We make service robots for hotels and sell them through dealers, who install and repair them on site. We need an indoor delivery robot with two closed, lit compartments that carries goods from reception to the guest's door by itself.

1. Volume is 2,000 a year. It is a mid-priced machine: cost matters, but after safety around guests.
2. The upper compartment carries 9 kg, the lower 6 kg. They take parcels 280 mm wide and 340 mm deep, 250 mm high above and 200 mm below.
3. Opening one compartment leaves the other shut. A door opens within 4 s, and the guest need not step back. Shut, it resists a 60 N pull by hand; moving, it never presses a person with more than 150 N.
4. At most 480 mm wide, 550 mm deep, 1,100 mm high and 60 kg empty. It turns round within a 700 mm circle, for small lifts.
5. It travels at 1.2 m/s, and manages 1 in 12 ramps, 5 mm sills and 30 mm lift gaps.
6. It runs an 8-hour shift on one charge and recharges within 8 hours. Our dock has two level, sprung contacts, 80 mm (negative) and 110 mm (positive) above the floor, giving 29.7 V at 6 A. They reach 10 mm past the dock's face.
7. It slows near people, stops gently on touch, and never drives down stairs. Anyone can stop it in an emergency. Staff can wheel it away when it is dead.
8. Guests use a touch screen and speech. It calls lifts by radio.
9. Half a litre spilt on top or in a compartment, on level floor, must not reach the electrics.
10. Dealers work with hand tools. The battery changes from outside, and the upper body comes off whole for transport.

## Design

**1. What corridor and lift ask of it**
With 15 kg of cargo a 53 kg robot weighs 68 kg, or 667 N. A 1 in 12 ramp pulls back with 667/12 = 56 N. I allow a mean draw of 90 W, so a shift takes 90 × 8 = 720 Wh. Two 280 mm parcels side by side exceed the 480 mm width, so the compartments are stacked.

**2. Driven wheels in the middle, on springs**
Two driven wheels sit on the centre line, 330 mm apart, with a caster near each corner. The outermost corner is then 294 mm from the turning centre: a 588 mm circle. Driven wheels level with the rear casters, 166 mm further back, would need about 880 mm.

Six wheels on a rigid frame lose grip when a sill lifts the front casters. So each hub motor rides on a 182 mm swing arm, with a damper 120 mm from the pivot. Its ±10 mm stroke gives ±15 mm at the wheel; the foot of the ramp needs about 7 mm.
- Tyre load: 160 N × 120/182 + 37 N of hub = 142 N.
- Sill: two casters at 96 N each need 110 N to climb 5 mm. That is 4.5 N m per motor; each is rated at 7 N m.
- Speed: 174 rpm on a 165 mm tyre is 1.5 m/s.

The arm is forged 6061 aluminium, because it must crank from a 62 mm wide boss near the middle, round the front caster, to the axle. With half the robot on one wheel, 333 N × 62 mm = 21 N m acts on its 19 × 18 mm section: about 21 MPa in bending, plus about 14 MPa in twist.

**3. Two doors that park over each other's opening**
A hinged door would swing some 320 mm at the guest. An upper door that slid upward would rise past the 1,100 mm limit. So the upper door slides down 285 mm in front of the lower one, and the lower slides up 250 mm behind the upper. Whichever opens, the other opening stays covered. The price is that only one opens at a time.

Both doors fit in the 20 mm before the front frame, with about 2 mm between layers. Leaning cargo could jam the lower door as it rises. Ribs inside the upper door carry such cargo, a wedge on the lower door's top edge eases it back, and a 30 mm rim on the upper tray holds its foot.

**4. Lifting a door level, and letting go of a hand**
Each door hangs on a ball carriage at both sides and is pulled by two belts on one 8 mm cross shaft, so it can't rack. The upper door with its brackets and carriages weighs about 1.5 kg: 15 N. The worm gearmotor gives 50 N rated and 65 N at its current limit. At 120 rpm and 60 mm per turn it moves at 120 mm/s, with the last 40 mm at 30 mm/s: 3.4 s for the upper door.

The worm can't be driven backward, so alone it would trap a hand. A slip clutch set to 0.9 N m on a 9.55 mm pitch radius yields at 94 N. The upper door's weight helps anyone who pulls it down, so it resists about 79 N.

**5. Seeing people, and seeing stairs**
A lidar looks through a 22 mm slit between base and column, with a depth camera and sonar below it. Two sensors under the column's front see the floor about 970 mm before the front casters. Slowing from 1.2 to 0.2 m/s in that distance takes 0.72 m/s², or 49 N. Going downhill, each tyre must hold 52 N on a load that braking cuts to 127 N: friction of 0.41. Six floor sensors in the base make the final stop.

A sensing rubber edge round the foot stands 5 mm proud of the base, so it meets a wall or a leg first; a table's edge would meet the column instead, so a wheel current above what a sill takes stops it too. By then it pushes with over 110 N; whether that is gentle enough for a person is to be tested.

**6. A shift's energy, and the dock**
A pack that has aged to 80% must still last the shift, which takes 720/0.8 = 900 Wh. The 24 V, 35 Ah pack holds 907 Wh; one of 30 Ah would fall from 777 to 622 Wh. Its 49 cells of 5 Ah are 21 mm thick and 70 mm long. Two deep, in five staggered rows of five at 22 mm pitch, they take 121 × 98 × 142 mm of the case's 126 × 112 × 180 mm. It stands between two steel channels that also carry arms and casters. Two nickel-plated brass bars sit at the dock's heights, 5 mm behind the rubber edge. At 6 A, 35 Ah takes 5.8 h plus the final taper.

The wheel brakes bite without current, so a dead robot would be stuck. A small primary battery frees them while a button is held.

**7. A column that lifts off**
The base is 4 mm steel plate, low and stiff. The column is four aluminium posts and two steel rail plates, with 2 mm aluminium shelves. With 90 N at mid-span, a shelf's front and rear flanges, 22 mm deep, see about 23 MPa. Four 20 mm steel standoffs join the halves through the lidar slit. Four M8 screws from below free the column once its power trunk and network cable are unplugged.

**8. Wet tops and cable runs**
The screen leans 7° toward the guest. Behind it lies a tray that falls 1° to two rear drains, with the buttons on a plinth some 5 mm above its floor. Cables rise through two chimneys at the back, clear of the doors.

**Making it, at 2,000 a year**
- Covers, doors and liners: injection-moulded ABS or PC-ABS, 2.5 to 3 mm thick, with draft. The volume carries the moulds. One hood serves both compartments.
- Plates and brackets: laser-cut and bent, with threads or press nuts, so they need no dies. The chassis wall and the shelf each serve twice.
- Arms: one forging, turned over for the left side; only seats and faces are milled.
- Posts: sawn from slotted profile. Standoffs and bearing housings: turned.
- Bought: hub motors with brakes, casters, dampers, rail guides, belts, gearmotors, clutches, sensors, battery, computer and tablet.

**Putting it together**
1. Arms with dampers and hubs go onto the pivot pin, then the walls with their casters, and the whole is lowered onto the bottom plate.
2. Deck, electronics and base cover.
3. The column frame with its door drives and standoffs, built apart, goes onto the deck.
4. Front frame, liners, doors, skins and cap.
5. Base shells, skirt, battery and rear hatch.

For a battery change, four hatch screws and two strap screws come out, and the pack slides backward.

**Check against the brief**
1. Cost: not costed, which must follow before release. The design needs nineteen moulds and forging dies.
2. Cargo: met. Clear height is 279 mm above and 219 mm below; width is 320 mm, and depth about 367 mm from the light curtain to the rear screw bosses. Load: met, a shelf's 23 MPa being far under 5052-H32's yield of 193 MPa. Each hood has a lamp.
3. Doors: other compartment shut, met; no step back, met, as they slide within the column's outline; 3.4 s, met before acceleration is counted, but missed while cargo leans on the upper door, since the lower one then rises at 30 mm/s and takes about 8 s (it must do 90 mm/s: 210/90 + 40/30 = 3.7 s, if tests show no jam); holding force met at about 79 N, if the clutch keeps above 75 N × 9.55 mm = 0.72 N m, its wear to be tested; steady pressing force met at about 80 N, the motor's 65 N plus the upper door's weight; impact to be tested. The lower door has no sensing edge and relies on its light curtain and the current limit. A determined thief can force either door; whether hotels want a latch is still to be asked.
4. Size: met, 424 × 494 × 1,000 mm over the rubber edge; 53 kg; 588 mm circle. With the wider and longer stance below, it is 476 × 550 mm and needs a 664 mm circle: still met.
5. Speed: met, 1.5 m/s. Ramps and sills: motor force met; grip on wet tile to be tested. Gaps: a caster sinks only 3 mm, but the floor sensors will see a drop and stop it. Straight through lift doors, at 0.2 m/s, the controller therefore overlooks a drop up to 40 mm long. A longer one still stops the robot in time: 40 mm and 17 mm to stop make 57 mm, and forward the sensors lead the trailing casters by 73 mm (backward by 60 mm, at half the speed). Crossing is to be tested.
6. Shift: met with a new pack, 907 Wh for 720 Wh. At 80% of its capacity it isn't shown: the margin is only 5 Wh, and the 90 W are assumed. The mean draw must be measured, and lowered or the pack enlarged if it is higher. Recharge: met with the main switch off (5.8 h plus the taper); whatever the robot draws at the dock comes out of the 6 A, so the controller lets it sleep there on at most 0.5 A: 35/5.5 = 6.4 h plus the taper, which may last 1.6 h and is to be timed. Dock heights: met.
7. Slowing near people and stopping on touch: to be tested. From 0.1 m/s the edge leaves 3.5 mm after it switches, so the controller brakes at 2 m/s², beginning within about 10 ms. Stairs: to be tested. Stop button: met, on top and in reach from every side. Brake release: met, as the small battery gives the brakes' 0.7 A for about 50 minutes. The standoffs and the cable chimneys hide strips of the lidar's rear view, so backward it keeps to 0.1 m/s.
8. Screen, speech and lift radio: fitted, with six microphones and a speaker; speech in a noisy lobby and the link to the hotel's lifts are to be tested.
9. Spills: to be tested. Up to the plinth's top the top tray holds only a third of a litre, so a sudden half litre stands some 2 mm over the buttons' seals until it drains; if these IP65 seals leak, the plinth must rise. A membrane on the microphones' foam gasket shuts the six ports behind the screen. Round a large parcel, half a litre stands 500,000/(320 × 414 − 280 × 340) = 13 mm deep in the lower tray, so its rim is 16 mm high; one of 6 mm would let it over. On a ramp, which the brief leaves out, a spill could still run over it.
10. Service: battery met. The column comes off whole, but the robot must be raised to reach its screws; a stand for its 53 kg is still to be worked out.

The stance is narrow. With the casters turned inward, a sideways push of about 27 N at the top already lifts the far casters of the empty robot (520 N × 113 mm + 142 N × 52 mm − 142 N × 278 mm = 27 N m), because the far wheel's spring helps to tilt it. The lean then grows until that spring is spent. A stiff bar must join the arms, so that the near wheel takes both loads, and all wheels stand 26 mm further out, in the 480 mm allowed: 520 N × 139 mm + 284 N × 52 mm = 87 N m. This needs a test on uneven floors, and with guests leaning on it from every side. Front to back, both driven wheels' springs help to tilt it, and with the casters turned inward (520 N − 284 N) × 148 mm = 35 N m already lifts two of them. Neither bar nor width cures that: the casters must also move apart lengthways, by the 28 mm that the 550 mm allowed leaves at each end. That gives only 236 N × 176 mm = 42 N m, so a stop must also cut the driven wheels' 15 mm drop to the 8 mm or so that ramps need, which halves the lean.

Standing firm beside guests is therefore missed. Still to be worked out are the bar's way past battery and wheel driver, its stiffness, since a rigid one lifts the far driven wheel when a sill comes at an angle, that stop, and the arms, base and shells for the wider and longer stance. The model below has neither bar, stop nor that stance. It must not be released without them.

design.py (build123d, millimetres) builds the pieces and their assembly, and ends with product, the parts list, where each made piece names the folder of its shop programs. Its other words: bodies: what moves as one, the first standing still; joins: how the copies of a body hold; joints: a tree, each at 0 in the pose drawn; stops: copies that meet at the end of a range; loops: pins that close a linkage; couples: gears, screws, belts and cables; rolls: how it runs on the floor; springs: their two ends; order: each copy with the way it comes from, and how far; show: about six seconds of the product at work; along: threaded on before the wire is fixed; carries: the load of its use; yearly: how many are made in a year; spec: the ratings, loads, sizes and flows of such a product; drives: what moves each axis; tools: tool points with their payload; harnesses: wires and cables with their ends, holds and runs, cut to length. Part 1 of 5:

FILE: design.py
"""Hotel delivery robot: two lit compartments behind sliding doors, on a base with two sprung hub motors and four casters."""

import functools
import math

from build123d import *


ENVELOPE = (420, 490, 1000)
SIDES = (1, -1)  # right, left; the doors face -y, and names that end in _Z are heights above the floor
WALL, DRAFT, SHUT_OFF = 3, 1, 5  # moulded covers; where cavity and core shut on each other, they lean by SHUT_OFF
COVE, RIB_ROOT = WALL / 2, WALL / 4  # radii of their inside corners, and at the roots of ribs and lips
CLEAR = {2.2: 2.7, 2.9: 3.4, 3: 3.4, 4: 4.5, 5: 5.5, 6: 6.6, 8: 9}  # clearance holes by screw size
PILOT = {2.2: 1.8, 2.9: 2.4}  # cored holes for tapping screws
CLINCH = {3: 4.2, 4: 5.4, 5: 6.4}  # holes for press nuts
STANDOFF_HOLE, INSERT_HOLE, INSERT_L = 4.2, 4, 4  # M3 press standoff, M3 heat-set insert

# Base shell
BASE_W, BASE_D, BASE_R = 414, 484, 72
BASE_CORNER = (BASE_W / 2 - BASE_R, BASE_D / 2 - BASE_R)
SHELL_Z, SHELL_H, SHELL_SEAM = 30, 181, 0.6
SHELL_TUCK, SHELL_KNEE, SHELL_LEAN, SHELL_FLANGE = 8, 42, 1.4, 28  # it draws in below its knee
SHELL_SCREWS = [(sx * x, sy * y) for sy in (-1, 1) for sx in SIDES for x, y in ((62, 220.5), (185.5, 95))]
SHELL_HOLE, SKIRT_SLOT = 4.8, 5.8  # ISO 273 coarse; the skirt's slots point to its middle, and take up the scatter of its shrinkage
SKIRT_H, SKIRT_INSET = 12, 12
EDGE_PROUD = 5  # the contact edge is the outermost piece all round: it switches after 1.5, and gives 3.5 more before a wall meets shell or collar
EDGE_T, EDGE_BLOCK = SKIRT_INSET + EDGE_PROUD, (11, 8, 7.5)  # its depth and its socket
COVER_Z, COVER_H = 211.5, 9.5
LIGHT_Z, LIGHT_H, LIGHT_FROM, LIGHT_TO, LENS_FLANGE, LENS_END_Y = 169, 18, 80, 200, 1.4, -189
CAMERA_Z, RING_D, LENS_D = 161, 46, 18
SONAR_Z, SONAR_PITCH, SONAR_D = 198, 28, 14
CORNER_SLOT, CORNER_SLOT_AT = (24, 5), (166, 50)  # air inlet low on the right front corner
SERVICE_Z, SERVICE_W, SERVICE_H = 119, 190, 162  # hatch at the back, for the battery, its fuse and the trunks' plugs

# Column
COLUMN_W, COLUMN_D, COLUMN_R = 412, 480, 70
COLUMN_CORNER = (COLUMN_W / 2 - COLUMN_R, COLUMN_D / 2 - COLUMN_R)
COLLAR_Z, COLLAR_H, COLLAR_PROUD = 243, 32, 1
COLLAR_SCREWS = [(sx * 60, sy * 228) for sy in (-1, 1) for sx in SIDES]
SKIN_Z, SKIN_H, SKIN_Y, SKIN_GAP = COLLAR_Z + COLLAR_H, 649, 184, 0.8  # the side skins end SKIN_Y before and behind the middle
TAB_INSET, TAB_T, TAB_W, TAB_AT, TAB_DROP, TAB_SCREW_Z = 8, 2.5, 24, 95, 8, 944  # tabs that hold the skins
DOOR_EDGE_Y, UPPER_DOOR_LIP, LOWER_DOOR_LIP = -186, 11, 5
DOOR_RIB, DOOR_RIB_PITCH = 1.7, 15  # ribs inside the upper door, flush with its lips, on which leaning cargo slides
RAMP_ANGLE, RAMP_TIP = 12, 1.2  # the lower door's top edge is a wedge that rises close behind those ribs and eases cargo back
UPPER_DOOR_Z, UPPER_DOOR_H, UPPER_TRAVEL = 566, 357, 285
LOWER_DOOR_Z, LOWER_DOOR_H, LOWER_TRAVEL, LOWER_DOOR_INSET = 277, 303, 250, 13
UPPER_LUG_X, UPPER_LUGS_Z = (193, 196), (630, 750, 870)
LOWER_LUG_X, LOWER_LUGS_Z = (178, 182), (320, 550)
LUG_Y, LUG_H = -168, 16
BEZEL_INSET, BEZEL_WALL, BEZEL_H, BEZEL_FLANK = 20, 2.5, 676, 177
SLOT_BAR, SLOT_BAR_X, INNER_SLOT_Z, OUTER_SLOT_Z = (8, 6), 188, 304, 330  # the bar between the two slots of each side, and where they begin
SLOT_BARS = [(s * SLOT_BAR_X, SLOT_BAR[1] / 2 - SKIN_Y) for s in SIDES]
OUTER_SLOT, GUARD_T, GUARD_FOOT = 5, 1.5, 10  # a guard on each side skin leaves the outer slot too narrow for a finger
SOFT_EDGE, SILL_INSET, BROW_DROP, BROW_FIN = (7, 5), 4.5, 0.5, (1.5, 8)  # the upper door ends its strokes at sensing edges on the collar and under the cap
SILL_LEAD = (120, SILL_INSET + SOFT_EDGE[0] / 2 - COLUMN_D / 2)
STUD, STUD_HEAD, KEYHOLE, SKIN_STUDS_Z = (6, 2.2), (9, 2), 10, (490, 715)  # studs hook the side skins into the posts, and the cap into the top plate
BOX_W, BOX_BACK, BOX_WALL, BOX_FLARE, BOX_R, HOOD_H = 320, 200, 2.5, 2, 10, 100
BOX_INSET, BOX_RIM_INSET = BEZEL_INSET + BEZEL_WALL + 0.5, BEZEL_INSET + BEZEL_WALL + 1  # the liners' mouths and the trays' rims stand clear behind the bezel
UPPER_BOX_Z, UPPER_BOX_H, LOWER_BOX_Z, LOWER_BOX_H = 602, 315, 290, 235
BOX_SCREWS, BOX_LAMP_Y, BOX_LAMP_BOSS = [(s * 138, 172) for s in SIDES], -165, 7
SPRUE_AT, SPRUE_HOLE = (0, 0), 16  # the stub of each tray's sprue hangs free in a hole of its shelf
LOWER_RIM, UPPER_RIM, BOX_SCREW_BOSS = 16, 30, 8  # the rims keep spills in; the upper one keeps the cargo's foot out of the lower door's way
CURTAIN, CURTAIN_Y, CURTAIN_PLUG_X, BEAM_PITCH = (280, 14, 8), -203, -110, 36

# Cap
CAP_Z, CAP_DECK, CAP_H, CAP_LEAN = 925, 40, 75, 4
RIM_FROM_Y, RIM_KNEE, RIM_W, RIM_LEAN = -105, (50, 62), 16, 8
POD_COVE, RIM_COVE_Y = 2, -65  # the radius of the pod's inside corners; where the hollow of the rim becomes high enough for a cove
TRAY_Y, TRAY_FOOT_Y, TRAY_FLOOR, TRAY_MIDDLE_Y = 28, 32.5, 20, 120
TRAY_FALL, DRAIN_FALL, DRAIN_AT, DRAIN = 1, 4, (134, 212), (10, 12, 30)  # the tray's floor falls to two tubes through the rear rim: bore, outside, length
SCOOP_Y, SCOOP_L, SCOOP_LEDGE, SCOOP_DEPTH = -35, 180, 26, 4  # in each flank, where the rim begins to rise
SCREEN_W, SCREEN_D, SCREEN_TILT, SCREEN_Y, SCREEN_Z = 260, 180, 7, -115, 984  # the underside of the glass
PICTURE, TABLET = (224, 126), (232, 146, 14)
TABLET_LAN, TABLET_SUPPLY, TABLET_MICS, TABLET_SPEAKER, TABLET_AERIALS = (60, 50), (-60, 50), (0, 40), (95, 60), [(70, -20), (70, 20), (-70, -20)]  # its sockets
CAP_SLIDE, CAP_STUDS, CAP_SCREWS = 5.5, [(s * 90, -197) for s in SIDES], [(s * 150, y) for y in (65, 170) for s in SIDES]  # it comes off from outside, with the doors shut
PLINTH, BUTTONS_Y, PUSH_X, SPEAKER_X = (220, 52, 6), 70, (-58, -86), 72  # the stop button stands in the tray, behind the screen
CAP_BOSS, SEAL_WASHER, MEMBRANE = 14, 1, (30, 0.4)  # the screws in the tray stand on bosses, on bonded washers; a membrane shuts the speaker's port
MIC_Y, MIC_PITCH, MIC_SCREW_X, MIC_BOSS = 10, 32, 96, 4.3

# Chassis
PLATE_T, PLATE_INSET, PLATE_CORNER, PLATE_BREAK = 4, 15, (100, 135), 0.5
PLATE_Z = SHELL_Z + WALL
PLATE_TOP = PLATE_Z + PLATE_T
DECK_Z, DECK_W, DECK_FRONT, DECK_BACK = 152, 364, -209, 217
DECK_TOP = DECK_Z + PLATE_T
WHEEL_D, WHEEL_W, TRACK, WHEEL_BAY_X, BRAKE_BAY_X = 165, 45, 330, 139, 116
AXLE_Z, AXLE_D, AXLE_FLATS, AXLE_END_X, BRAKE_D = WHEEL_D / 2, 16, 14, 96, 84
CASTER_X, CASTER_Y, CASTER_H, CASTER_D, CASTER_TRAIL, CASTER_HOLES = 131, 166, 100, 75, 18, 46  # as far out as they can swivel inside the skirt
CASTER_ROOM, CASTER_SWEEP = 120, 116  # openings in the bottom plate, and in the flanges under it
CASTERS = [(sx * CASTER_X, sy * CASTER_Y) for sx in SIDES for sy in (-1, 1)]
WING_W, WING_TIP, WING_SCREW = 68, 180, (22, 126)  # of a caster's bracket
PILLAR_X, PILLAR_D = 170, 16
WALL_X, WALL_END, WALL_FLANGE, WALL_SCREW_X, WALL_FOOT_Y, WALL_HEADS_Y = 64, 218, 88, 81, 58, (30, 180)
WALL_FACE = WALL_X + PLATE_T
ARM_L, ARM_TILT, SWING = 182, 10, 4.8  # long and pivoted low, so that the tyre's thrust changes its load by only 0.28 of itself
ARM_FACE, ARM_W, ARM_T, ARM_BOSS_D, FORGE_STOCK, END_STOCK = 118, 20, 18, 26, 1.5, 2.5
ARM_WAY = Vector(0, math.cos(math.radians(ARM_TILT)), math.sin(math.radians(ARM_TILT)))
PIVOT_Y, PIVOT_Z = -ARM_L * ARM_WAY.Y, AXLE_Z - ARM_L * ARM_WAY.Z
PIVOT_D, PIVOT_SEAT, BUSH_D, BUSH_L, BUSH_FLANGE, BUSH_PLAY = 14, 12, 16, 11, 1, 0.1
AXLE_CAP_L, AXLE_CAP_H, AXLE_CAP_R, AXLE_SCREW_Y = 44, 20, 2, 15
DAMPER_REACH, DAMPER_L, DAMPER_EYE, DAMPER_STROKE = 120, 110, 16, 10
DAMPER_X, DAMPER_Y, DAMPER_Z = ARM_FACE + DAMPER_EYE / 2, PIVOT_Y + DAMPER_REACH * ARM_WAY.Y, PIVOT_Z + DAMPER_REACH * ARM_WAY.Z
SPRING_D, SPRING_WIRE, SPRING_L, SPRING_SEAT = 25, 3.2, 52, 19
TOWER_W, TOWER_SCREWS = 48, [(98, DAMPER_Y + s * 16) for s in SIDES]
BATTERY, BATTERY_Y, BATTERY_PLUG = (126, 180, 112), 100, (42, 135)  # it slides out backward between the walls
BATTERY_PAD, BATTERY_GAP, BATTERY_MAT = 8, 5.5, ((110, 40), 6)  # stop and strap squeeze the pads by a third
BATTERY_FRONT, BATTERY_BACK = BATTERY_Y - BATTERY[1] / 2, BATTERY_Y + BATTERY[1] / 2
STOP_T, STOP_PAD_Z, STRAP_Z = 3, 65, 82
STANDOFF_D, KEY_ACCESS, STANDOFFS = 20, 16, [(sx * 128, sy * 88) for sy in (-1, 1) for sx in SIDES]
COVER_SPACER, COVER_SCREWS = 50, [(sx * 160, sy * 100) for sy in (-1, 1) for sx in SIDES]
TRUNK_X, TRUNK_Y, TRUNK_BORE, CHIMNEY_H, BUTTON_LEAD_X = 110, 208, 24, 34, 55

# Electrics in the base
LIDAR_Y, LIDAR_Z, LIDAR_W, LIDAR_HEAD, LIDAR_HOLES, LIDAR_FOOT_X = -170, 200, 56, 50, 44, 46
SENSOR_FACE_Y, SENSOR_FOOT, CAMERA_SCREW, SONAR_SCREW_X = DECK_FRONT, (16, -194), (10, 171), 17
LAMP_AT, LAMP_TURN, LAMP_BOARD, LAMP_HOLE_X, LAMP_FOOT = (131, -192), 23, (120, 14), 40, (18, 13)
COMPUTER, COMPUTER_Y, COMPUTER_HOLES, COMPUTER_FOOT = (130, 80, 40), -65, (116, 94), 2.5
DRIVER, DRIVER_Y, DRIVER_HOLES = (120, 120, 30), -60, (84, 108)
DRIVER_SUPPLY, DRIVER_BUS, DRIVER_PHASES_X, DRIVER_HALLS_X = (20, -10), (-6, -10), 48, 26
COUPLER, COUPLER_AT = (18, 34, 18), (106, 128)
BOARD_T = 1.6
POWER_BOARD, POWER_Y, POWER_SPACER = (170, 120), 100, 12
POWER_HOLES = [(sx * 79, sy * 54) for sy in (-1, 1) for sx in SIDES] + [(-5, 12)]
POWER_POSTS = [(x, POWER_Y + y) for x, y in POWER_HOLES]
POWER_Z = DECK_TOP + POWER_SPACER
SERVICE_DEPTH, SERVICE_SCREWS = 18, [(s * WALL_SCREW_X, z) for z in (52, 132) for s in SIDES]
BAR, BAR_R, BAR_CHAMFER, BARS_Z, BAR_SCREW_X = (90, 12, 6), 5, 1, (80, 110), 30  # they meet the dock's two level electrodes, which reach over the contact edge
BAR_SLEEVE = (4.2, 6)  # bore and outside; it keeps the terminals tight when the panel creeps
SWITCH_AT, SWITCH_CUTOUT, FAN_AT, FAN_HOLES = (0, 180), (30, 22), (-40, 172), 32
RESERVE, RESERVE_Z, RESERVE_EAR, RESERVE_SCREW_X, RESERVE_PLUG = (86, 30, 32), 57, 2.5, 49, (-34, 8)  # the brakes' own battery, inside the service panel
CLIFF_Z, CLIFFS = 31, [(s * x, y) for x, y in ((94, -221), (78, 208), (175, -117)) for s in SIDES]  # before the front casters, at the back, and outside the front casters
CLIFF_VIEW, SIDE_GROMMET_X = 9, 170
AHEAD_AT, AHEAD_DIP, AHEAD_TOE = (138, -198), 15, 5  # under each front corner of the column, a sensor sees the floor 970 before the casters and outside their track
AHEAD, AHEAD_SCREW_X, AHEAD_TONGUE, AHEAD_FOOT = (21, 18, 8), 6.5, 26, 20
BRAKE_GROMMET, FRONT_GROMMET, EDGE_GROMMET, GROMMET_HOLE = (96, 62), (0, -178), (0, -205), 10

# Column frame
FLOOR_Z, FLOOR_T = 245, 5
FRAME_Z, ROOF_Z, SHEET_T = FLOOR_Z + FLOOR_T, 932, 2
RAIL_PLATE_X, RAIL_PLATE_T, RAIL_PLATE_Y, RAIL_PLATE_LIP = 166, 3, (-178, -25), 191
RAIL_X = RAIL_PLATE_X + RAIL_PLATE_T
RAIL_PLATE_SCREWS = [(184, -158), (184, -64)]
POST, POST_CORE, FRONT_POST_Y, REAR_POST_Y = 20, 8, -35, 165
POSTS = [(s * (x + POST / 2), y) for x, y in ((RAIL_X, FRONT_POST_Y), (RAIL_PLATE_X, REAR_POST_Y)) for s in SIDES]
SHELVES_Z = (LOWER_BOX_Z - BOX_WALL, UPPER_BOX_Z - BOX_WALL)  # their top faces
SHELF_FRONT, SHELF_BACK, SHELF_LIP, SHELF_SCREW_DROP, SHELF_TAB_Y = -210, 196, 22, 13, -164
SHELF_SCREWS_Y, SHELF_SCREWS_Z = (SHELF_TAB_Y - 7, FRONT_POST_Y, REAR_POST_Y), [z - SHELF_SCREW_DROP for z in SHELVES_Z]
BEZEL_SCREWS = [(s * 126, SHELF_SCREWS_Z[1]) for s in SIDES]

# Door drives
SHAFT_Z, SHAFT_D, BELT_SPAN, BELT_PITCH, PULLEY_TEETH = 560, 8, 345, 3, 20  # belt HTD 750-3M-6
PULLEY_PITCH_R = PULLEY_TEETH * BELT_PITCH / math.tau
PULLEY_R, PULLEY_W, BELT_X, BELT_W, BELT_T = PULLEY_PITCH_R - 0.38, 8, 176.5, 6, 1.3
IDLER_Z = SHAFT_Z + BELT_SPAN
LOWER_RAIL_Y, LOWER_BELT_Y, LOWER_CARRIAGE_Z, LOWER_CLAMP_Z = -160, -128, 435, 590
UPPER_RAIL_Y, UPPER_BELT_Y, UPPER_CARRIAGE_Z, UPPER_CLAMP_Z = -92, -60, 760, 875
BELTS_Y = (LOWER_BELT_Y, UPPER_BELT_Y)
RAIL_W, RAIL_H, RAIL_PITCH, CARRIAGE, CARRIAGE_HOLES = 12, 8, 25, (27, 45, 13), 20  # MGN12H
LOWER_RAIL = (LOWER_RAIL_Y, LOWER_CARRIAGE_Z + LOWER_TRAVEL / 2, LOWER_TRAVEL + CARRIAGE[1])  # y, middle height, length
UPPER_RAIL = (UPPER_RAIL_Y, UPPER_CARRIAGE_Z - UPPER_TRAVEL / 2, UPPER_TRAVEL + CARRIAGE[1])
RAIL_SCREWS = [k * RAIL_PITCH for k in (-5.5, -2.5, 2.5, 5.5)]
RAIL_SINK, CARRIAGE_THREAD = 4.5, 3.5
BRACKET_X, BRACKET_FRONT, BUFFER_D, BUFFER_FLOOR = RAIL_X + CARRIAGE[2], -176, 10, 3
CLAMP_SCREW, CLAMP_H = (-17.5, 6), 24  # from the belt's middle
HOUSING_D, HOUSING_H, HOUSING_PCD = 38, 9, 30
END_SWITCH_Y, END_SWITCH_Z = 3, 590  # behind the belt's middle
TENSIONER_SCREWS = (-24, -40)  # below the idler
GEARBOX, GEARBOX_SCREWS, MOUNT_T, MOUNT_HOLE = (58, 40, 30), [(29, v) for v in (-13, 13)], 3, 8
MOTOR_HANGERS = [(x, y) for x in (16, 32) for y in (-150, -38)]
OUTPUT_D, OUTPUT_END, CLUTCH_D, CLUTCH_X, CLUTCH_SCREWS_X = 16, 15, 24, (7, 31, 40), (11, 36)  # the slip clutch: its start, the end of its housing, and of its hub
DOOR_BOARD, DOOR_BOARD_Y, DOOR_BOARD_HOLES, HANGER_DROP = (150, 90), 95, (140, 80), 6


# ---------------------------------------------------------------- sketches and features that many pieces share

def outline(points):
    """A closed outline through (u, v) or (u, v, corner radius)."""
    with BuildSketch() as shape:
        with BuildLine():
            Polyline(*[p[:2] for p in points], close=True)
        make_face()
        for u, v, radius in (p for p in points if len(p) == 3):
            fillet(shape.vertices().sort_by_distance((u, v))[0], radius)
    return shape.sketch


def both_ways(points):
    """The points, and back through their mirror images across u = 0."""
    return [*points, *[(-p[0], *p[1:]) for p in reversed(points)]]


def oblong(width, height, radius=0, at=(0, 0)):
    with BuildSketch() as shape:
        with Locations(at):
            RectangleRounded(width, height, radius) if radius else Rectangle(width, height)
    return shape.sketch


def between(u0, u1, v0, v1, radius=0):
    return oblong(abs(u1 - u0), abs(v1 - v0), radius, ((u0 + u1) / 2, (v0 + v1) / 2))


def disc(diameter, at=(0, 0)):
    with BuildSketch() as shape:
        with Locations(at):
            Circle(diameter / 2)
    return shape.sketch


def bent(points, thickness):
    """The section of bent sheet along its middle line; the inside radius is one thickness."""
    ways = [(Vector(b) - Vector(a)).normalized() for a, b in zip(points, points[1:])]
    left, right = [], []
    for point, before, after in zip(points, [ways[0], *ways], [*ways, ways[-1]]):
        mitre, turn = Vector(0, 0, thickness / 2).cross(before + after) / (1 + before.dot(after)), before.cross(after).Z
        for side, face in zip(SIDES, (left, right)):
            u, v, _ = Vector(point) + mitre * side
            face.append((u, v, thickness * (1 if side * turn > 0 else 2)) if turn else (u, v))
    return outline(left + right[::-1])


def grid(pitches, at=(0, 0)):
    return [(at[0] + su * pitches[0] / 2, at[1] + sv * pitches[1] / 2) for sv in (-1, 1) for su in SIDES]


def bolt_circle(diameter, count, at=(0, 0), start=0):
    turns = [math.radians(start + 360 * k / count) for k in range(count)]
    return [(at[0] + diameter / 2 * math.cos(a), at[1] + diameter / 2 * math.sin(a)) for a in turns]


def level(z):
    """The plane at that height, with x and y on it."""
    return Plane.XY.offset(z)


def flank(x):
    """The plane at that x, with y and z on it; it faces +x."""
    return Plane.YZ.offset(x)


def front(y):
    """The plane at that y, with x and z on it; it faces -y."""
    return Plane.XZ.offset(-y)


def back(y):
    """The plane at that y which faces +y, with x and -z on it."""
    return Plane((0, y, 0), (1, 0, 0), (0, 1, 0))


def pad(plane, sketch, depth, draft=0, mode=Mode.ADD):
    """Extrudes the sketch from the plane, against its normal if depth is negative; with draft it narrows on its way."""
    if not draft:
        return extrude(plane * sketch, amount=depth, dir=plane.z_dir, mode=mode)
    face = sketch.face()
    with BuildPart() as prism:
        extrude(face if face.normal_at().Z > 0 else -face, amount=abs(depth), taper=draft)
    return add(plane * (prism.part if depth > 0 else prism.part.mirror(Plane.XY)), mode=mode)


def pocket(plane, sketch, depth, draft=0):
    return pad(plane, sketch, depth, draft, Mode.SUBTRACT)


def trim(plane, sketch, depth, draft=0):
    return pad(plane, sketch, depth, draft, Mode.INTERSECT)


def holes(plane, points, diameter, depth):
    with BuildSketch() as circles:
        with Locations(*points):
            Circle(diameter / 2)
    return pocket(plane, circles.sketch, depth)


def bosses(plane, points, diameter, height):
    """Drafted round bosses that stand on the plane."""
    for point in points:
        pad(plane, disc(diameter, point), height, DRAFT)


def pilots(plane, points, screw, depth):
    """Cored holes for tapping screws, with half the usual draft."""
    for point in points:
        pocket(plane, disc(PILOT[screw], point), depth, DRAFT / 2)


def screw_wells(plane, points, depth, wall):
    """Drafted wells that sink from a cover's face to the seat of an M4 screw."""
    bosses(plane.offset(-wall), points, 14, wall - depth)
    for point in points:
        pocket(plane, disc(10.2, point), wall - depth, DRAFT)
    holes(plane, points, CLEAR[4], -depth)


def lathe(points, mode=Mode.ADD):
    """Revolves the outline (radius, z) about the z axis."""
    return revolve(Plane.XZ * outline(points), Axis.Z, mode=mode)


def round_the_plan(section, corner, floor=None):
    """The section (radius from a corner's centre, z) led round a rounded-square plan; floor: two heights between which the middle is filled."""
    cx, cy = corner
    shape = outline(section)
    across, along = Plane((cx, cy, 0), (1, 0, 0), (0, -1, 0)), Plane((cx, cy, 0), (0, 1, 0), (1, 0, 0))
    with BuildPart() as ring:
        revolve(across * shape, Axis((cx, cy, 0), (0, 0, 1)), 90)
        pad(across, shape, cy)
        pad(along, shape, -cx)
        if floor:
            pad(level(floor[0]), between(0, cx, 0, cy), floor[1] - floor[0])
        mirror(about=Plane.XZ)
        mirror(about=Plane.YZ)
    return ring.part


def column_plan(inset=0):
    return oblong(COLUMN_W - 2 * inset, COLUMN_D - 2 * inset, COLUMN_R - inset)


def base_plan(inset=0):
    return oblong(BASE_W - 2 * inset, BASE_D - 2 * inset, BASE_R - inset)


# ---------------------------------------------------------------- covers of the base

def shell_side(inset=0):
    """The base shell's side, from its bottom edge up, at that depth under its face."""
    return [(BASE_R - SHELL_TUCK - 0.75 * inset, inset, 6 - inset), (BASE_R - SHELL_LEAN - inset, SHELL_KNEE, 200), (BASE_R - inset, SHELL_H)]


def cliff_notches(plane):
    """The front cliff sensors look down past the flanges of shell and skirt."""
    for x, y in CLIFFS[:2]:
        pocket(plane, between(x - math.copysign(CLIFF_VIEW, x), math.copysign(CASTER_X, x), y - CLIFF_VIEW / 2, -CASTER_Y, 3), WALL)


def shell_half(way):
    """One half of the base shell, with the flange that lies under the bottom plate."""
    section = [(BASE_R - SHELL_FLANGE, 0), *shell_side(), *shell_side(WALL)[::-1], (BASE_R - SHELL_FLANGE, WALL)]
    add(round_the_plan(section, BASE_CORNER))
    pocket(level(0), between(-BASE_W, BASE_W, way * SHELL_SEAM / 2, -way * BASE_D), SHELL_H)
    pocket(level(0), oblong(TRACK + WHEEL_W + 7, 160, 4), WALL)
    holes(level(0), CASTERS, CASTER_SWEEP, WALL)
    holes(level(0), SHELL_SCREWS, SHELL_HOLE, WALL)


def light_window(side, grow=0):
    low, high = LIGHT_Z - LIGHT_H / 2 - SHELL_Z - grow, LIGHT_Z + LIGHT_H / 2 - SHELL_Z + grow
    corners = [(LIGHT_FROM - 1.5 * grow, low, 2), (170, low, 60), (LIGHT_TO + grow, low + 8, 2), (LIGHT_TO + grow, high, 2), (LIGHT_FROM + 8 - grow, high, 3)]
    return outline([(side * x, z, r) for x, z, r in corners])


@functools.cache
def make_front_shell():
    with BuildPart() as shell:
        shell_half(-1)
        cliff_notches(level(0))
        face = front(-BASE_D / 2)
        for side in SIDES:
            pocket(face, light_window(side), -BASE_R)
        pocket(face, oblong(*CORNER_SLOT, 2, (CORNER_SLOT_AT[0], CORNER_SLOT_AT[1] - SHELL_Z)), -BASE_R)
        holes(face, [(0, CAMERA_Z - SHELL_Z)], RING_D + 0.4, -2 * WALL)
        holes(face, [(s * SONAR_PITCH / 2, SONAR_Z - SHELL_Z) for s in SIDES], SONAR_D + 2, -2 * WALL)
    return shell.part


@functools.cache
def make_rear_shell():
    with BuildPart() as shell:
        shell_half(1)
        pocket(front(BASE_D / 2), oblong(SERVICE_W + 3, SERVICE_H + 3, 9, (0, SERVICE_Z - SHELL_Z)), 16)
    return shell.part


@functools.cache
def make_right_lens():
    """An opal strip that fills its window, with a flange bonded behind the shell."""
    behind = BASE_R - WALL
    band = lambda outer, inner: [(outer - SHELL_LEAN, SHELL_KNEE), (outer, SHELL_H), (inner, SHELL_H), (inner - SHELL_LEAN, SHELL_KNEE)]
    with BuildPart() as strip:
        add(round_the_plan(band(BASE_R, behind), BASE_CORNER))
        trim(front(LENS_END_Y), light_window(1, -0.1), BASE_R, DRAFT / 2)
    with BuildPart() as lens:
        add(round_the_plan(band(behind, behind - LENS_FLANGE), BASE_CORNER))
        trim(front(LENS_END_Y), light_window(1, 2.6), BASE_R, DRAFT / 2)
        add(strip.part)
    return lens.part


@functools.cache
def make_left_lens():
    with BuildPart() as lens:
        mirror(make_right_lens(), about=Plane.YZ)
    return lens.part


def camera_ring_section():
    """Radius and height: a flange behind the shell, and a dish that falls toward the lens."""
    rim, bore = RING_D / 2, LENS_D / 2 + 1
    return [(bore, -1.5), (rim + 1.5, -1.5), (rim + 1.5, 0), (rim, 0), (rim, 2.5), (rim - 0.5, 3), (rim - 4, 3), (bore, 0.5)]


@functools.cache
def make_camera_ring():
    with BuildPart() as ring:
        lathe(camera_ring_section())
    return ring.part


def edge_notch():
    return oblong(EDGE_BLOCK[0] + 3, 12, at=(0, SKIRT_INSET - BASE_D / 2))


@functools.cache
def make_skirt():
    edge, inner = BASE_R - SKIRT_INSET, BASE_R - SHELL_FLANGE
    section = [(inner, SKIRT_H), (edge, SKIRT_H, 1), (edge + 0.4, 0), (edge - 2, 0), (edge - 2.4, SKIRT_H - WALL, 1), (inner, SKIRT_H - WALL)]
    with BuildPart() as skirt:
        add(round_the_plan(section, BASE_CORNER))
        pocket(level(0), oblong(TRACK + WHEEL_W + 7, 160, 4), SKIRT_H)
        holes(level(SKIRT_H), CASTERS, CASTER_SWEEP, -WALL)
        cliff_notches(level(SKIRT_H - WALL))
        pocket(level(0), edge_notch(), SKIRT_H - WALL, SHUT_OFF)
        with BuildSketch(level(SKIRT_H)):
            for x, y in SHELL_SCREWS:
                with Locations((x, y)):
                    SlotOverall(SKIRT_SLOT, SHELL_HOLE, math.degrees(math.atan2(y, x)))
        extrude(amount=-WALL, mode=Mode.SUBTRACT)
    return skirt.part


EDGE_PLUG = (SKIRT_INSET + EDGE_BLOCK[1] - 1 - BASE_D / 2, 0.5 + EDGE_BLOCK[2] / 2)  # y, and height on the skirt


@functools.cache
def make_contact_edge():
    edge = BASE_R - SKIRT_INSET
    with BuildPart() as band:
        add(round_the_plan([(edge + 0.4, 0.5), (edge + EDGE_T, 0.5, 5), (edge + EDGE_T, SKIRT_H - 0.5, 5), (edge, SKIRT_H - 0.5)], BASE_CORNER))
        pad(back(EDGE_PLUG[0]), oblong(*EDGE_BLOCK[::2], at=(0, -EDGE_PLUG[1])), -EDGE_BLOCK[1])
        socket(back(EDGE_PLUG[0]), (0, -EDGE_PLUG[1]), "PH 2")
    return band.part


@functools.cache
def make_base_cover():
    """The floor of the lidar slit, with a lip inside the shells and two chimneys that lead the trunks through the column floor."""
    under, lip = COVER_H - WALL, BASE_R - WALL - 0.4
    well_floor = DECK_TOP + COVER_SPACER - COVER_Z
    section = [(0, COVER_H), (BASE_R, COVER_H, 8), (BASE_R, 0), (lip, 0, RIB_ROOT), (lip - 0.3, -4.5), (lip - 1.6, -4.5), (lip - 2, under, 3), (0, under)]
    with BuildPart() as cover:
        add(round_the_plan(section, BASE_CORNER, (under, COVER_H)))
        for x in (-108, -55, 55, 108):
            pad(level(under), oblong(1.7, 250, at=(x, 0)), -4, DRAFT)
        bosses(level(under), COVER_SCREWS, 16, well_floor - under)
        ceiling = cover.faces().filter_by(Plane.XY).filter_by_position(Axis.Z, under - 0.1, under + 0.1)[0]
        fillet(ceiling.inner_wires().edges(), RIB_ROOT)
        for point in COVER_SCREWS:
            pocket(level(COVER_H), disc(11, point), well_floor + WALL - COVER_H, DRAFT)
        holes(level(well_floor), COVER_SCREWS, CLEAR[4], WALL)
        for side in SIDES:
            pad(level(under), disc(TRUNK_BORE + 6, (side * TRUNK_X, TRUNK_Y)), CHIMNEY_H, DRAFT)
            fillet(cover.edges(Select.NEW).group_by(Axis.Z)[-1], COVE)
            pocket(level(under), disc(TRUNK_BORE + 1.5, (side * TRUNK_X, TRUNK_Y)), CHIMNEY_H + 1, DRAFT)
        holes(level(under), STANDOFFS, STANDOFF_D + 2, WALL)
        holes(level(under), [(0, LIDAR_Y)], LIDAR_HEAD + 4, WALL)
    return cover.part


# ---------------------------------------------------------------- covers of the column

@functools.cache
def make_collar():
    """A ring round the column floor; its ledge is the doors' sill, and has slots for the tabs of skins and bezel."""
    edge, under = COLUMN_R + COLLAR_PROUD, COLLAR_H - WALL
    section = [(0, COLLAR_H), (edge - 0.5, COLLAR_H, 5), (edge, 2), (edge - 1.5, 0), (edge - WALL, 0), (edge - WALL - 0.5, under, 2), (0, under)]
    slot_x, slot_y = (size / 2 - TAB_INSET - TAB_T / 2 for size in (COLUMN_W, COLUMN_D))
    with BuildPart() as collar:
        add(round_the_plan(section, COLUMN_CORNER, (under, COLLAR_H)))
        pocket(level(under), outline(both_ways([(158, -212, 6), (170, -179.5), (183.5, -179.5), (183.5, -184.5), (193, -184.5, 1), (193, 180, 10), (150, 222, 10)])), WALL)
        with BuildSketch(level(under)):
            with Locations(*grid((2 * slot_x, 2 * TAB_AT))):
                Rectangle(TAB_T + 0.4, TAB_W + 1)
            with Locations(*[(s * TAB_AT, y) for s in SIDES for y in (slot_y, BEZEL_INSET + BEZEL_WALL / 2 - COLUMN_D / 2)]):
                Rectangle(TAB_W + 1, TAB_T + 0.4)
        extrude(amount=WALL, mode=Mode.SUBTRACT)
        holes(level(under), [SILL_LEAD], 4, WALL)
        bosses(level(under), COLLAR_SCREWS, 7, FRAME_Z - COLLAR_Z - under)
        pilots(level(FRAME_Z - COLLAR_Z), COLLAR_SCREWS, 2.9, 12.5)
    return collar.part


def soft_edge(section):
    with BuildPart() as strip:
        add(round_the_plan(section, COLUMN_CORNER))
        trim(level(0), between(-COLUMN_W, COLUMN_W, -COLUMN_D, DOOR_EDGE_Y), COLLAR_H)
    return strip.part


@functools.cache
def make_sill_edge():
    (wide, high), outer = SOFT_EDGE, COLUMN_R - SILL_INSET
    return soft_edge([(outer, 0), (outer, high, 2.5), (outer - wide, high, 2.5), (outer - wide, 0)])


def inside_cap(z):
    """The radius of the cap's inner face, that high on the brow edge."""
    return COLUMN_R - WALL - (z - BROW_DROP) * math.tan(math.radians(CAP_LEAN))


@functools.cache
def make_brow_edge():
    """It lies in a relief of the cap's rim, and its fin sticks to the cap's inner face."""
    (wide, high), outer, top = SOFT_EDGE, COLUMN_R - 0.3, SOFT_EDGE[1] + BROW_FIN[1]
    fin = [(inside_cap(high), high), (inside_cap(top), top), (inside_cap(top) - BROW_FIN[0], top), (inside_cap(high) - BROW_FIN[0], high)]
    return soft_edge([(outer, 0, 2), (outer, high), *fin, (outer - wide, high), (outer - wide, 0, 2)])


def tab_step(u):
    """The plan of the step from a skin to its tab: u along the skin, and the depth behind its face."""
    tip = TAB_W / 2
    root = tip + (TAB_INSET - WALL) * math.tan(math.radians(SHUT_OFF))
    return outline([(u - root, WALL), (u + root, WALL), (u + tip, TAB_INSET), (u - tip, TAB_INSET)])


def skin_level(face, z):
    """The plane at that height of a skin, with u along its face and the depth behind it."""
    return Plane(face.origin, face.x_dir, (0, 0, 1)).offset(z)


def skin_tabs(face):
    """Two tabs below a skin and two above it, set in behind the face plane; the upper ones take a screw."""
    top = TAB_SCREW_Z - SKIN_Z
    for u in (-TAB_AT, TAB_AT):
        for step, leg in ((0, (-TAB_DROP, WALL)), (SKIN_H - WALL, (SKIN_H - WALL, top + 7))):
            pad(skin_level(face, step), tab_step(u), WALL)
            pad(face.offset(-TAB_INSET), between(u - TAB_W / 2, u + TAB_W / 2, *leg), -TAB_T)
        holes(face.offset(-TAB_INSET), [(u, top)], CLEAR[4], -TAB_T)


SKIN_STUDS = [(x + POST / 2, y, z) for x, y in POSTS[::2] for z in SKIN_STUDS_Z]


@functools.cache
def make_right_side_skin():
    """A grid of ribs leans on the front post, and four bosses carry its studs"""
    face, inside, tip = flank(COLUMN_W / 2), COLUMN_W / 2 - WALL, RAIL_X + POST + 0.3
    with BuildPart() as ribs:
        for z in range(65, SKIN_H, 75):
            pad(flank(inside), oblong(336, 1.8, at=(0, z)), tip - inside, DRAFT / 2)
        for y in (-150, -95, 65):
            pad(flank(inside), oblong(1.8, SKIN_H - 30, at=(y, SKIN_H / 2)), tip - inside, DRAFT / 2)
        pocket(level(0), outline([(tip, -SKIN_Y), (inside, -SKIN_Y), (inside, -165), (196, -155), (196, -120), (tip, -105)]), SKIN_H)  # the upper door's bracket passes
    with BuildPart() as skin:
        pad(level(0), column_plan() - column_plan(WALL), SKIN_H)
        trim(level(0), between(0, COLUMN_W, -SKIN_Y, SKIN_Y), SKIN_H)
        add(ribs.part)
        for x, y, z in SKIN_STUDS:
            bosses(flank(inside), [(y, z - SKIN_Z)], 8.6, x - inside)
            holes(flank(x), [(y, z - SKIN_Z)], INSERT_HOLE, INSERT_L)
            pocket(flank(x + INSERT_L), disc(CLEAR[3], (y, z - SKIN_Z)), inside - x - INSERT_L, DRAFT)
        pad(flank(inside), between(0.3 - SKIN_Y, 2.3 - SKIN_Y, 0.3, OUTER_SLOT_Z - SKIN_Z), SLOT_BAR_X + SLOT_BAR[0] / 2 + 1 - inside, DRAFT / 2)  # it ends the outer slot
        skin_tabs(face)
    return skin.part


@functools.cache
def make_left_side_skin():
    with BuildPart() as skin:
        mirror(make_right_side_skin(), about=Plane.YZ)
    return skin.part


GUARD_L = SKIN_Z + SKIN_H - OUTER_SLOT_Z


def guard_section():
    """Corners of an angle whose foot is bonded inside the right skin's front edge, and whose leg narrows the slot."""
    tip, face = SLOT_BAR_X + SLOT_BAR[0] / 2 + OUTER_SLOT, 0.3 - SKIN_Y
    on_skin = lambda y, inset=0: (COLUMN_CORNER[0] + math.sqrt((COLUMN_R - WALL) ** 2 - (y + COLUMN_CORNER[1]) ** 2) - inset, y)
    return [(tip, face), on_skin(face), on_skin(face + GUARD_FOOT), on_skin(face + GUARD_FOOT, GUARD_T), on_skin(face + GUARD_T, GUARD_T), (tip, face + GUARD_T)]


@functools.cache
def make_slot_guard():
    """Turned end for end, it is the left one."""
    with BuildPart() as guard:
        pad(level(0), outline(guard_section()), GUARD_L)
    return guard.part


REAR_FACE = Plane((0, COLUMN_D / 2, 0), (-1, 0, 0), (0, 1, 0))


@functools.cache
def make_rear_skin():
    with BuildPart() as skin:
        pad(level(0), column_plan() - column_plan(WALL), SKIN_H)
        trim(level(0), between(-COLUMN_W, COLUMN_W, SKIN_Y + SKIN_GAP, COLUMN_D), SKIN_H)
        for z in range(45, SKIN_H, 112):
            pad(REAR_FACE.offset(-WALL), oblong(260, 1.7, at=(0, z)), -6, DRAFT)
        skin_tabs(REAR_FACE)
    return skin.part


def door_panel(inset, height, lip, lug_x, lugs):
    """A panel that wraps round the front corners, with a stiffening lip at top and bottom and lugs that reach back through the slots."""
    (inner, outer), root, seat = lug_x, -215, LUG_Y - 4
    blade = [(inner - 0.4, root), (inner, seat), (inner, LUG_Y + 6), (outer, LUG_Y + 6), (outer, seat), (outer + 0.4, root)]  # drafted up to the screw's seat
    with BuildPart() as panel:
        pad(level(0), column_plan(inset), height)
        trim(front(-COLUMN_CORNER[1]), between(-COLUMN_W, COLUMN_W, 0, height), COLUMN_W, DRAFT / 2)
        fillet([e for e in panel.edges() if e.bounding_box().size.Z < 2 and e.center().Y < DOOR_EDGE_Y], 1.5)
        with BuildPart(mode=Mode.PRIVATE) as room:
            pad(level(0), column_plan(inset + WALL), height)
            trim(front(DOOR_EDGE_Y + 1), between(-COLUMN_W, COLUMN_W, 2, height - 2), COLUMN_R, DRAFT)
            fillet([e for e in room.edges() if e.bounding_box().size.Z < 2 and e.center().Y < DOOR_EDGE_Y], COVE)
        add(room.part, mode=Mode.SUBTRACT)
        pocket(level(0), column_plan(inset + lip), height)
        trim(level(0), between(-COLUMN_W, COLUMN_W, -COLUMN_D, DOOR_EDGE_Y), height)
        with BuildPart(mode=Mode.PRIVATE) as ears:
            for z in lugs:
                ear = [(root, z - LUG_H), (LUG_Y + 5, z - 4.5, 4), (LUG_Y + 5, z + 4.5, 4), (root, z + LUG_H)]
                pad(flank(-COLUMN_W / 2), outline(ear), COLUMN_W)
            blades = [outline([(side * x, y) for x, y in blade]) for side in SIDES]
            trim(level(0), (blades[0] + blades[1]) & column_plan(inset + 1), height)
        add(ears.part)
    return panel.part


@functools.cache
def make_upper_door():
    lugs = [z - UPPER_DOOR_Z for z in UPPER_LUGS_Z]
    with BuildPart() as ribs:
        for k in range(-10, 11):
            pad(front(-COLUMN_D / 2), oblong(DOOR_RIB, UPPER_DOOR_H - 3, at=(k * DOOR_RIB_PITCH, UPPER_DOOR_H / 2)), -20, DRAFT / 2)
        trim(level(0), column_plan(WALL - 1) - column_plan(UPPER_DOOR_LIP), UPPER_DOOR_H)
    with BuildPart() as door:
        add(door_panel(0, UPPER_DOOR_H, UPPER_DOOR_LIP, UPPER_LUG_X, lugs))
        add(ribs.part)
        holes(flank(-COLUMN_W / 2), [(LUG_Y, z) for z in lugs], CLEAR[3], COLUMN_W)
    return door.part


def behind_the_wedge(above=1):
    """The room behind the lower door's top edge, which has a wedge in place of a lip."""
    tip, root, clear, top = *(COLUMN_R - LOWER_DOOR_INSET - depth for depth in (RAMP_TIP, WALL + 0.5, LOWER_DOOR_LIP + 1)), LOWER_DOOR_H
    foot = top - (tip - root) / math.tan(math.radians(RAMP_ANGLE))
    return round_the_plan([(tip, top + above), (tip, top), (root, foot), (clear, foot), (clear, top + above)], COLUMN_CORNER)


@functools.cache
def make_lower_door():
    lugs = [z - LOWER_DOOR_Z for z in LOWER_LUGS_Z]
    with BuildPart() as door:
        add(door_panel(LOWER_DOOR_INSET, LOWER_DOOR_H, LOWER_DOOR_LIP, LOWER_LUG_X, lugs))
        add(behind_the_wedge(), mode=Mode.SUBTRACT)
        holes(flank(-COLUMN_W / 2), [(LUG_Y, z) for z in lugs], INSERT_HOLE, COLUMN_W)
    return door.part


def bezel_plan(inset=0):
    """The nose of the bezel, rounded into its drafted flanks, and the wings beside them."""
    back = -SKIN_Y + inset
    flanks = outline(both_ways([(BEZEL_FLANK - inset - 1, -COLUMN_D / 2), (BEZEL_FLANK - inset, back), (BEZEL_FLANK - inset, -100)]))
    sharp = (column_plan(BEZEL_INSET + inset) & flanks) + between(-COLUMN_W, COLUMN_W, back, -100)
    with BuildSketch() as plan:
        add(sharp)
        fillet(plan.vertices().group_by(Axis.Y)[1], 1.5 * BEZEL_WALL - inset)
    return plan.sketch


@functools.cache
def make_bezel():
    """The front frame behind the doors, with two cargo openings; a foot on each side ends the inner slot."""
    face, foot = front(BEZEL_INSET - COLUMN_D / 2), (SLOT_BAR_X - SLOT_BAR[0] / 2 - 1, INNER_SLOT_Z - SKIN_Z)
    with BuildPart() as bezel:
        pad(level(0), bezel_plan(), BEZEL_H)
        pocket(level(0), bezel_plan(BEZEL_WALL), BEZEL_H)
        trim(face, outline(both_ways([(foot[0], 0), foot, (BEZEL_FLANK, foot[1], 3), (BEZEL_FLANK, BEZEL_H)])), -COLUMN_R)
        screw_wells(face, [(x, z - SKIN_Z) for x, z in BEZEL_SCREWS], SHELF_FRONT + COLUMN_D / 2 - BEZEL_INSET, BEZEL_WALL)  # always behind the upper door
        for z, height in ((LOWER_BOX_Z, LOWER_BOX_H), (UPPER_BOX_Z, UPPER_BOX_H)):
            pocket(face, oblong(BOX_W, height, 6, (0, z + height / 2 - SKIN_Z)), -20)
        for side in SIDES:
            pad(face, between(side * TAB_AT - TAB_W / 2, side * TAB_AT + TAB_W / 2, -TAB_DROP, 0), -BEZEL_WALL)
        holes(face, [(s * TAB_AT, TAB_SCREW_Z - SKIN_Z) for s in SIDES], CLEAR[4], -BEZEL_WALL)
    return bezel.part


def liner_form(height, way, grow):
    """The shape of half a liner, grow outside its inner face; its rim lies at z = 0, and way is -1 for a tray and 1 for a hood."""
    far = way * (height + grow)
    section = [(0, 0), (BOX_R + BOX_FLARE + grow, 0), (BOX_R + grow, far, 3 + grow), (0, far)]
    with BuildPart() as form:
        add(Pos(0, -BOX_BACK / 2) * round_the_plan(section, (BOX_W / 2 - BOX_R, 1.5 * BOX_BACK - BOX_R), (0, far)))
    return form.part


def liner_rim(grow):
    half = BOX_W / 2 + BOX_FLARE + grow
    return between(-half, half, -COLUMN_D, BOX_BACK + BOX_FLARE + grow, BOX_R + BOX_FLARE + grow)


def liner_half(height, way):
    """A tray or hood, open toward the bezel; a lip on the tray's rim enters a rebate in the hood's."""
    add(liner_form(height, way, BOX_WALL))
    add(liner_form(height, way, 0), mode=Mode.SUBTRACT)
    if way < 0:
        pad(level(0), liner_rim(1.2) - liner_rim(0.1), 2.5)
    else:
        pocket(level(0), liner_rim(1.4), 2.8)
    trim(level(-height - 10), column_plan(BOX_INSET) + between(-BOX_W, BOX_W, 0, COLUMN_D), 2 * height + 20)


def liner_tray(height, rim_h):
    edge, floor = COLUMN_R - BOX_RIM_INSET, -height
    foot = [(edge - BOX_WALL, floor, BOX_WALL / 2), (edge - 2 * BOX_WALL, floor), (edge - 2 * BOX_WALL, floor - 0.5), (edge, floor - 0.5)]
    with BuildPart() as rim:
        add(round_the_plan([(edge - 0.3, floor + rim_h, 0.8), (edge - 2.2, floor + rim_h, 0.8), *foot], COLUMN_CORNER))
        trim(level(floor - BOX_WALL), between(-BOX_W, BOX_W, -COLUMN_D, 0), BOX_WALL + rim_h)
        add(liner_form(height, -1, 1), mode=Mode.INTERSECT)
    with BuildPart() as tray:
        liner_half(height, -1)
        add(rim.part)
        bosses(level(floor), BOX_SCREWS, 8.6, BOX_SCREW_BOSS)
        holes(level(floor - BOX_WALL), BOX_SCREWS, CLEAR[4], BOX_WALL + BOX_SCREW_BOSS)
    return tray.part


@functools.cache
def make_upper_tray():
    return liner_tray(UPPER_BOX_H - HOOD_H, UPPER_RIM)


@functools.cache
def make_lower_tray():
    return liner_tray(LOWER_BOX_H - HOOD_H, LOWER_RIM)


BEAMS = [(k * BEAM_PITCH / 2, 0) for k in range(-7, 8, 2)]

@functools.cache
def make_liner_hood():
    posts = [(s * LAMP_HOLE_X, BOX_LAMP_Y) for s in SIDES]
    with BuildPart() as hood:
        liner_half(HOOD_H, 1)
        pocket(level(HOOD_H), oblong(64, 12, 3, (0, BOX_LAMP_Y)), BOX_WALL)
        holes(level(HOOD_H), [(x, CURTAIN_Y) for x, _ in BEAMS], 7, BOX_WALL)
        bosses(level(HOOD_H + BOX_WALL), posts, 6.4, BOX_LAMP_BOSS)
        pilots(level(HOOD_H + BOX_WALL + BOX_LAMP_BOSS), posts, 2.9, -BOX_LAMP_BOSS)
    return hood.part


@functools.cache
def make_lamp_window():
    with BuildPart() as window:
        pad(level(0), oblong(71, 22, 3), 2)
    return window.part


def screen_plane(z=SCREEN_Z):
    tilt = math.radians(SCREEN_TILT)
    return Plane((0, SCREEN_Y, z), (1, 0, 0), (0, -math.sin(tilt), math.cos(tilt)))


def tray_floor(y):
    """The height of the tray's floor on the cap."""
    return TRAY_FLOOR - (y - TRAY_MIDDLE_Y) * math.tan(math.radians(TRAY_FALL))


@functools.cache
def cap_form(inset):
    """The cap as a solid, that far under its face: a deck, a pod for the screen, and a rim that rises round a tray. What becomes an inside corner of the shell is rounded."""
    deck, top, seat = CAP_DECK - inset, CAP_H + 5, screen_plane(SCREEN_Z - CAP_Z)
    skyline = [(-COLUMN_D, deck), (RIM_FROM_Y, deck), (RIM_KNEE[0], RIM_KNEE[1] - inset, 2500), (COLUMN_D / 2, CAP_H - inset), (COLUMN_D / 2, top), (-COLUMN_D, top)]
    with BuildPart() as tray:
        pad(level(top), column_plan(RIM_W - inset), -top, RIM_LEAN)
        floor = [(COLUMN_D, tray_floor(COLUMN_D) - inset), (TRAY_FOOT_Y - inset, tray_floor(TRAY_FOOT_Y - inset) - inset, 4 + inset)]
        pocket(flank(-COLUMN_W / 2), outline([(-COLUMN_D, 0), (COLUMN_D, 0), *floor, (TRAY_Y - inset, deck, 5 - inset), (-COLUMN_D, deck)]), COLUMN_W)
        fillet(tray.edges().group_by(Axis.Z)[0], 3 + inset)
    with BuildPart() as scoop:
        pad(level(0), oblong(SCOOP_L + inset, top + inset, 12, (0, SCOOP_LEDGE + top / 2)), -SCOOP_DEPTH, 45)
        fillet(scoop.edges().group_by(Axis.Z)[0], COVE + inset)
    with BuildPart() as form:
        pad(level(0), column_plan(inset), top, CAP_LEAN)
        pocket(flank(-COLUMN_W / 2), outline(skyline), COLUMN_W)
        fillet([e for e in form.edges() if e.bounding_box().min.Z > deck - 1 and e.bounding_box().size.X < 300], 6 - inset)
        if inset:
            nose = form.part.split(front(RIM_COVE_Y)) - tray.part
            split(bisect_by=back(RIM_COVE_Y))
            add(tray.part, mode=Mode.SUBTRACT)
            fillet([e for e in form.edges(Select.NEW) if e.center().Y > RIM_COVE_Y + 1], COVE)
            add(nose)
        else:
            add(tray.part, mode=Mode.SUBTRACT)
        for side in SIDES:
            face = Plane((side * (COLUMN_W / 2 + 0.5 - inset), SCOOP_Y, 0), (0, side, 0), (side, 0, math.tan(math.radians(CAP_LEAN))))
            add(face * scoop.part, mode=Mode.SUBTRACT)
            if inset:
                fillet(form.edges(Select.NEW), COVE)
        pad(level(TRAY_FLOOR - inset), oblong(PLINTH[0] - inset, PLINTH[1] - inset, 14, (0, BUTTONS_Y)), PLINTH[2], 35)
        fillet(form.edges(Select.LAST).group_by(Axis.Z)[-1] if inset else form.edges(Select.NEW), COVE)
        foot = oblong(SCREEN_W + 44 - 3 * inset, SCREEN_D + 38 - 3 * inset, 22 - inset, (0, SCREEN_Y))
        loft([level(deck - 1) * foot, seat.offset(1 - 1.2 * inset) * oblong(SCREEN_W + 6 - inset, SCREEN_D + 6 - inset, 7)], ruled=True)
        fillet(form.faces().filter_by(seat).edges() if inset else form.edges(Select.NEW), POD_COVE)
    return form.part


BUTTONS_Z, SPEAKER_AT = CAP_Z + TRAY_FLOOR + PLINTH[2], (SPEAKER_X, BUTTONS_Y)
PUSH_BUTTONS, SPEAKER_SCREWS = [(x, BUTTONS_Y) for x in PUSH_X], [(SPEAKER_X + s * 20, BUTTONS_Y) for s in SIDES]
DRAINS = [Location((s * DRAIN_AT[0], DRAIN_AT[1], tray_floor(DRAIN_AT[1]) + DRAIN[0] / 2), (-90 - DRAIN_FALL, 0, 0)) for s in SIDES]  # on the cap; each bore begins level with the floor
DRAIN_HOLE, DRAIN_RUN_OUT = DRAIN[1] + 0.1, 24  # the drill runs out in the floor, and leaves a gutter


def brow_relief():
    return between(-COLUMN_W, COLUMN_W, -COLUMN_D, DOOR_EDGE_Y + 0.8)


@functools.cache
def cap_moulding():
    seat, roof = screen_plane(SCREEN_Z - CAP_Z), ROOF_Z + SHEET_T - CAP_Z
    posts = [(s * MIC_SCREW_X, MIC_Y) for s in SIDES]
    with BuildPart() as cap:
        add(cap_form(0))
        add(cap_form(WALL), mode=Mode.SUBTRACT)
        bosses(level(48), CAP_STUDS, 14, roof - 48)  # wells under the glass
        for point in CAP_STUDS:
            pocket(level(51), disc(10.2, point), roof + INSERT_L - 51, DRAFT)
        holes(level(roof), CAP_STUDS, INSERT_HOLE, INSERT_L)
        for x, y in CAP_SCREWS:
            middle = tray_floor(y) - WALL / 2
            for end in (roof, roof + CAP_BOSS):
                bosses(level(middle), [(x, y)], 10, end - middle)
        for point in CAP_SCREWS:
            pocket(level(roof), disc(CLEAR[4] + 0.3, point), CAP_BOSS, DRAFT / 2)
        pocket(level(0), brow_relief(), SOFT_EDGE[1] - BROW_DROP, SHUT_OFF)
        pocket(level(BUTTONS_Z - CAP_Z - WALL), disc(MEMBRANE[0] + 0.5, SPEAKER_AT), MEMBRANE[1], DRAFT)
        grille = [SPEAKER_AT, *bolt_circle(11, 6, SPEAKER_AT), *bolt_circle(22, 12, SPEAKER_AT)]
        for points, diameter in (([(0, BUTTONS_Y)], 22.3), (PUSH_BUTTONS, 16.2), (grille, 2.5), (SPEAKER_SCREWS, CLEAR[3])):  # the buttons' holes to IEC 60947-5-1
            holes(level(BUTTONS_Z - CAP_Z), points, diameter, -WALL)
        pocket(seat, oblong(SCREEN_W + 1, SCREEN_D + 1, 4.5), 2)
        pocket(level(CAP_DECK), oblong(TABLET[0] + 3, TABLET[1] + 3, 5, (0, SCREEN_Y + 1)), CAP_H)
        holes(level(CAP_DECK), [(k * MIC_PITCH / 2, MIC_Y) for k in range(-5, 6, 2)], 1.5, -WALL)
        bosses(level(CAP_DECK - WALL), posts, 5.4, -MIC_BOSS)
        pilots(level(CAP_DECK - WALL - MIC_BOSS), posts, 2.2, MIC_BOSS + 1.2)
    return cap.part


@functools.cache
def make_cap():
    with BuildPart() as cap:
        add(cap_moulding())
        for drain in DRAINS:
            pocket(Plane(drain).offset(-DRAIN_RUN_OUT), disc(DRAIN_HOLE), DRAIN_RUN_OUT + DRAIN[2])
    return cap.part


@functools.cache
def make_drain_tube():
    bore, outside, length = DRAIN
    with BuildPart() as tube:
        pad(level(0), disc(outside) - disc(bore), length)
    return tube.part


@functools.cache
def make_tablet():
    """Cover glass with its black border, and the case behind it."""
    with BuildPart() as tablet:
        pad(level(0), oblong(SCREEN_W, SCREEN_D, 4), 2.5)
        pad(level(0), oblong(*TABLET[:2], 5), -TABLET[2])
        pocket(level(2.5), oblong(*PICTURE), -2)
        holes(level(2.5), [(0, -(SCREEN_D + PICTURE[1]) / 4)], 6, -0.5)  # its camera
        for at, kind in ((TABLET_LAN, "RJ45"), (TABLET_SUPPLY, "PH 4"), (TABLET_MICS, "GH 6"), (TABLET_SPEAKER, "PH 2")):
            socket(Plane((*at, -TABLET[2]), (1, 0, 0), (0, 0, -1)), (0, 0), kind)
    return tablet.part


@functools.cache
def make_touch_panel():
    with BuildPart() as panel:
        pad(level(2.5), oblong(*PICTURE), -2)
    return panel.part


# ---------------------------------------------------------------- chassis

PILLARS = [(math.copysign(PILLAR_X, x), y) for x, y in CASTERS]
WALL_FEET, WALL_HEADS = grid((2 * WALL_SCREW_X, 2 * WALL_FOOT_Y)), [p for y in WALL_HEADS_Y for p in grid((2 * WALL_SCREW_X, 2 * y))]
WING_SCREWS = [(sy * CASTER_Y + s * WING_SCREW[0], WING_SCREW[1]) for sy in (-1, 1) for s in SIDES]
TOWER_FEET = [(s * x, y) for s in SIDES for x, y in TOWER_SCREWS]
LAMP_PLACES = [Location((s * LAMP_AT[0], LAMP_AT[1], DECK_TOP), (0, 0, s * LAMP_TURN)) for s in SIDES]
LAMP_FEET = [tuple((place * Pos(s * LAMP_FOOT[0], LAMP_FOOT[1])).position)[:2] for place in LAMP_PLACES for s in SIDES]
LIDAR_FEET = [(s * LIDAR_FOOT_X, LIDAR_Y) for s in SIDES]
SENSOR_FEET = [(s * SENSOR_FOOT[0], SENSOR_FOOT[1]) for s in SIDES]
STOP_FEET, STRAP_SCREWS = [(s * 35, BATTERY_FRONT - BATTERY_GAP - 16) for s in SIDES], [(s * WALL_SCREW_X, STRAP_Z) for s in SIDES]
SIDE_GROMMETS = [(math.copysign(SIDE_GROMMET_X, x), y) for x, y in CLIFFS[4:]]
DECK_GROMMETS = [*[(s * BRAKE_GROMMET[0], BRAKE_GROMMET[1]) for s in SIDES], FRONT_GROMMET, *CLIFFS[2:4], *SIDE_GROMMETS]
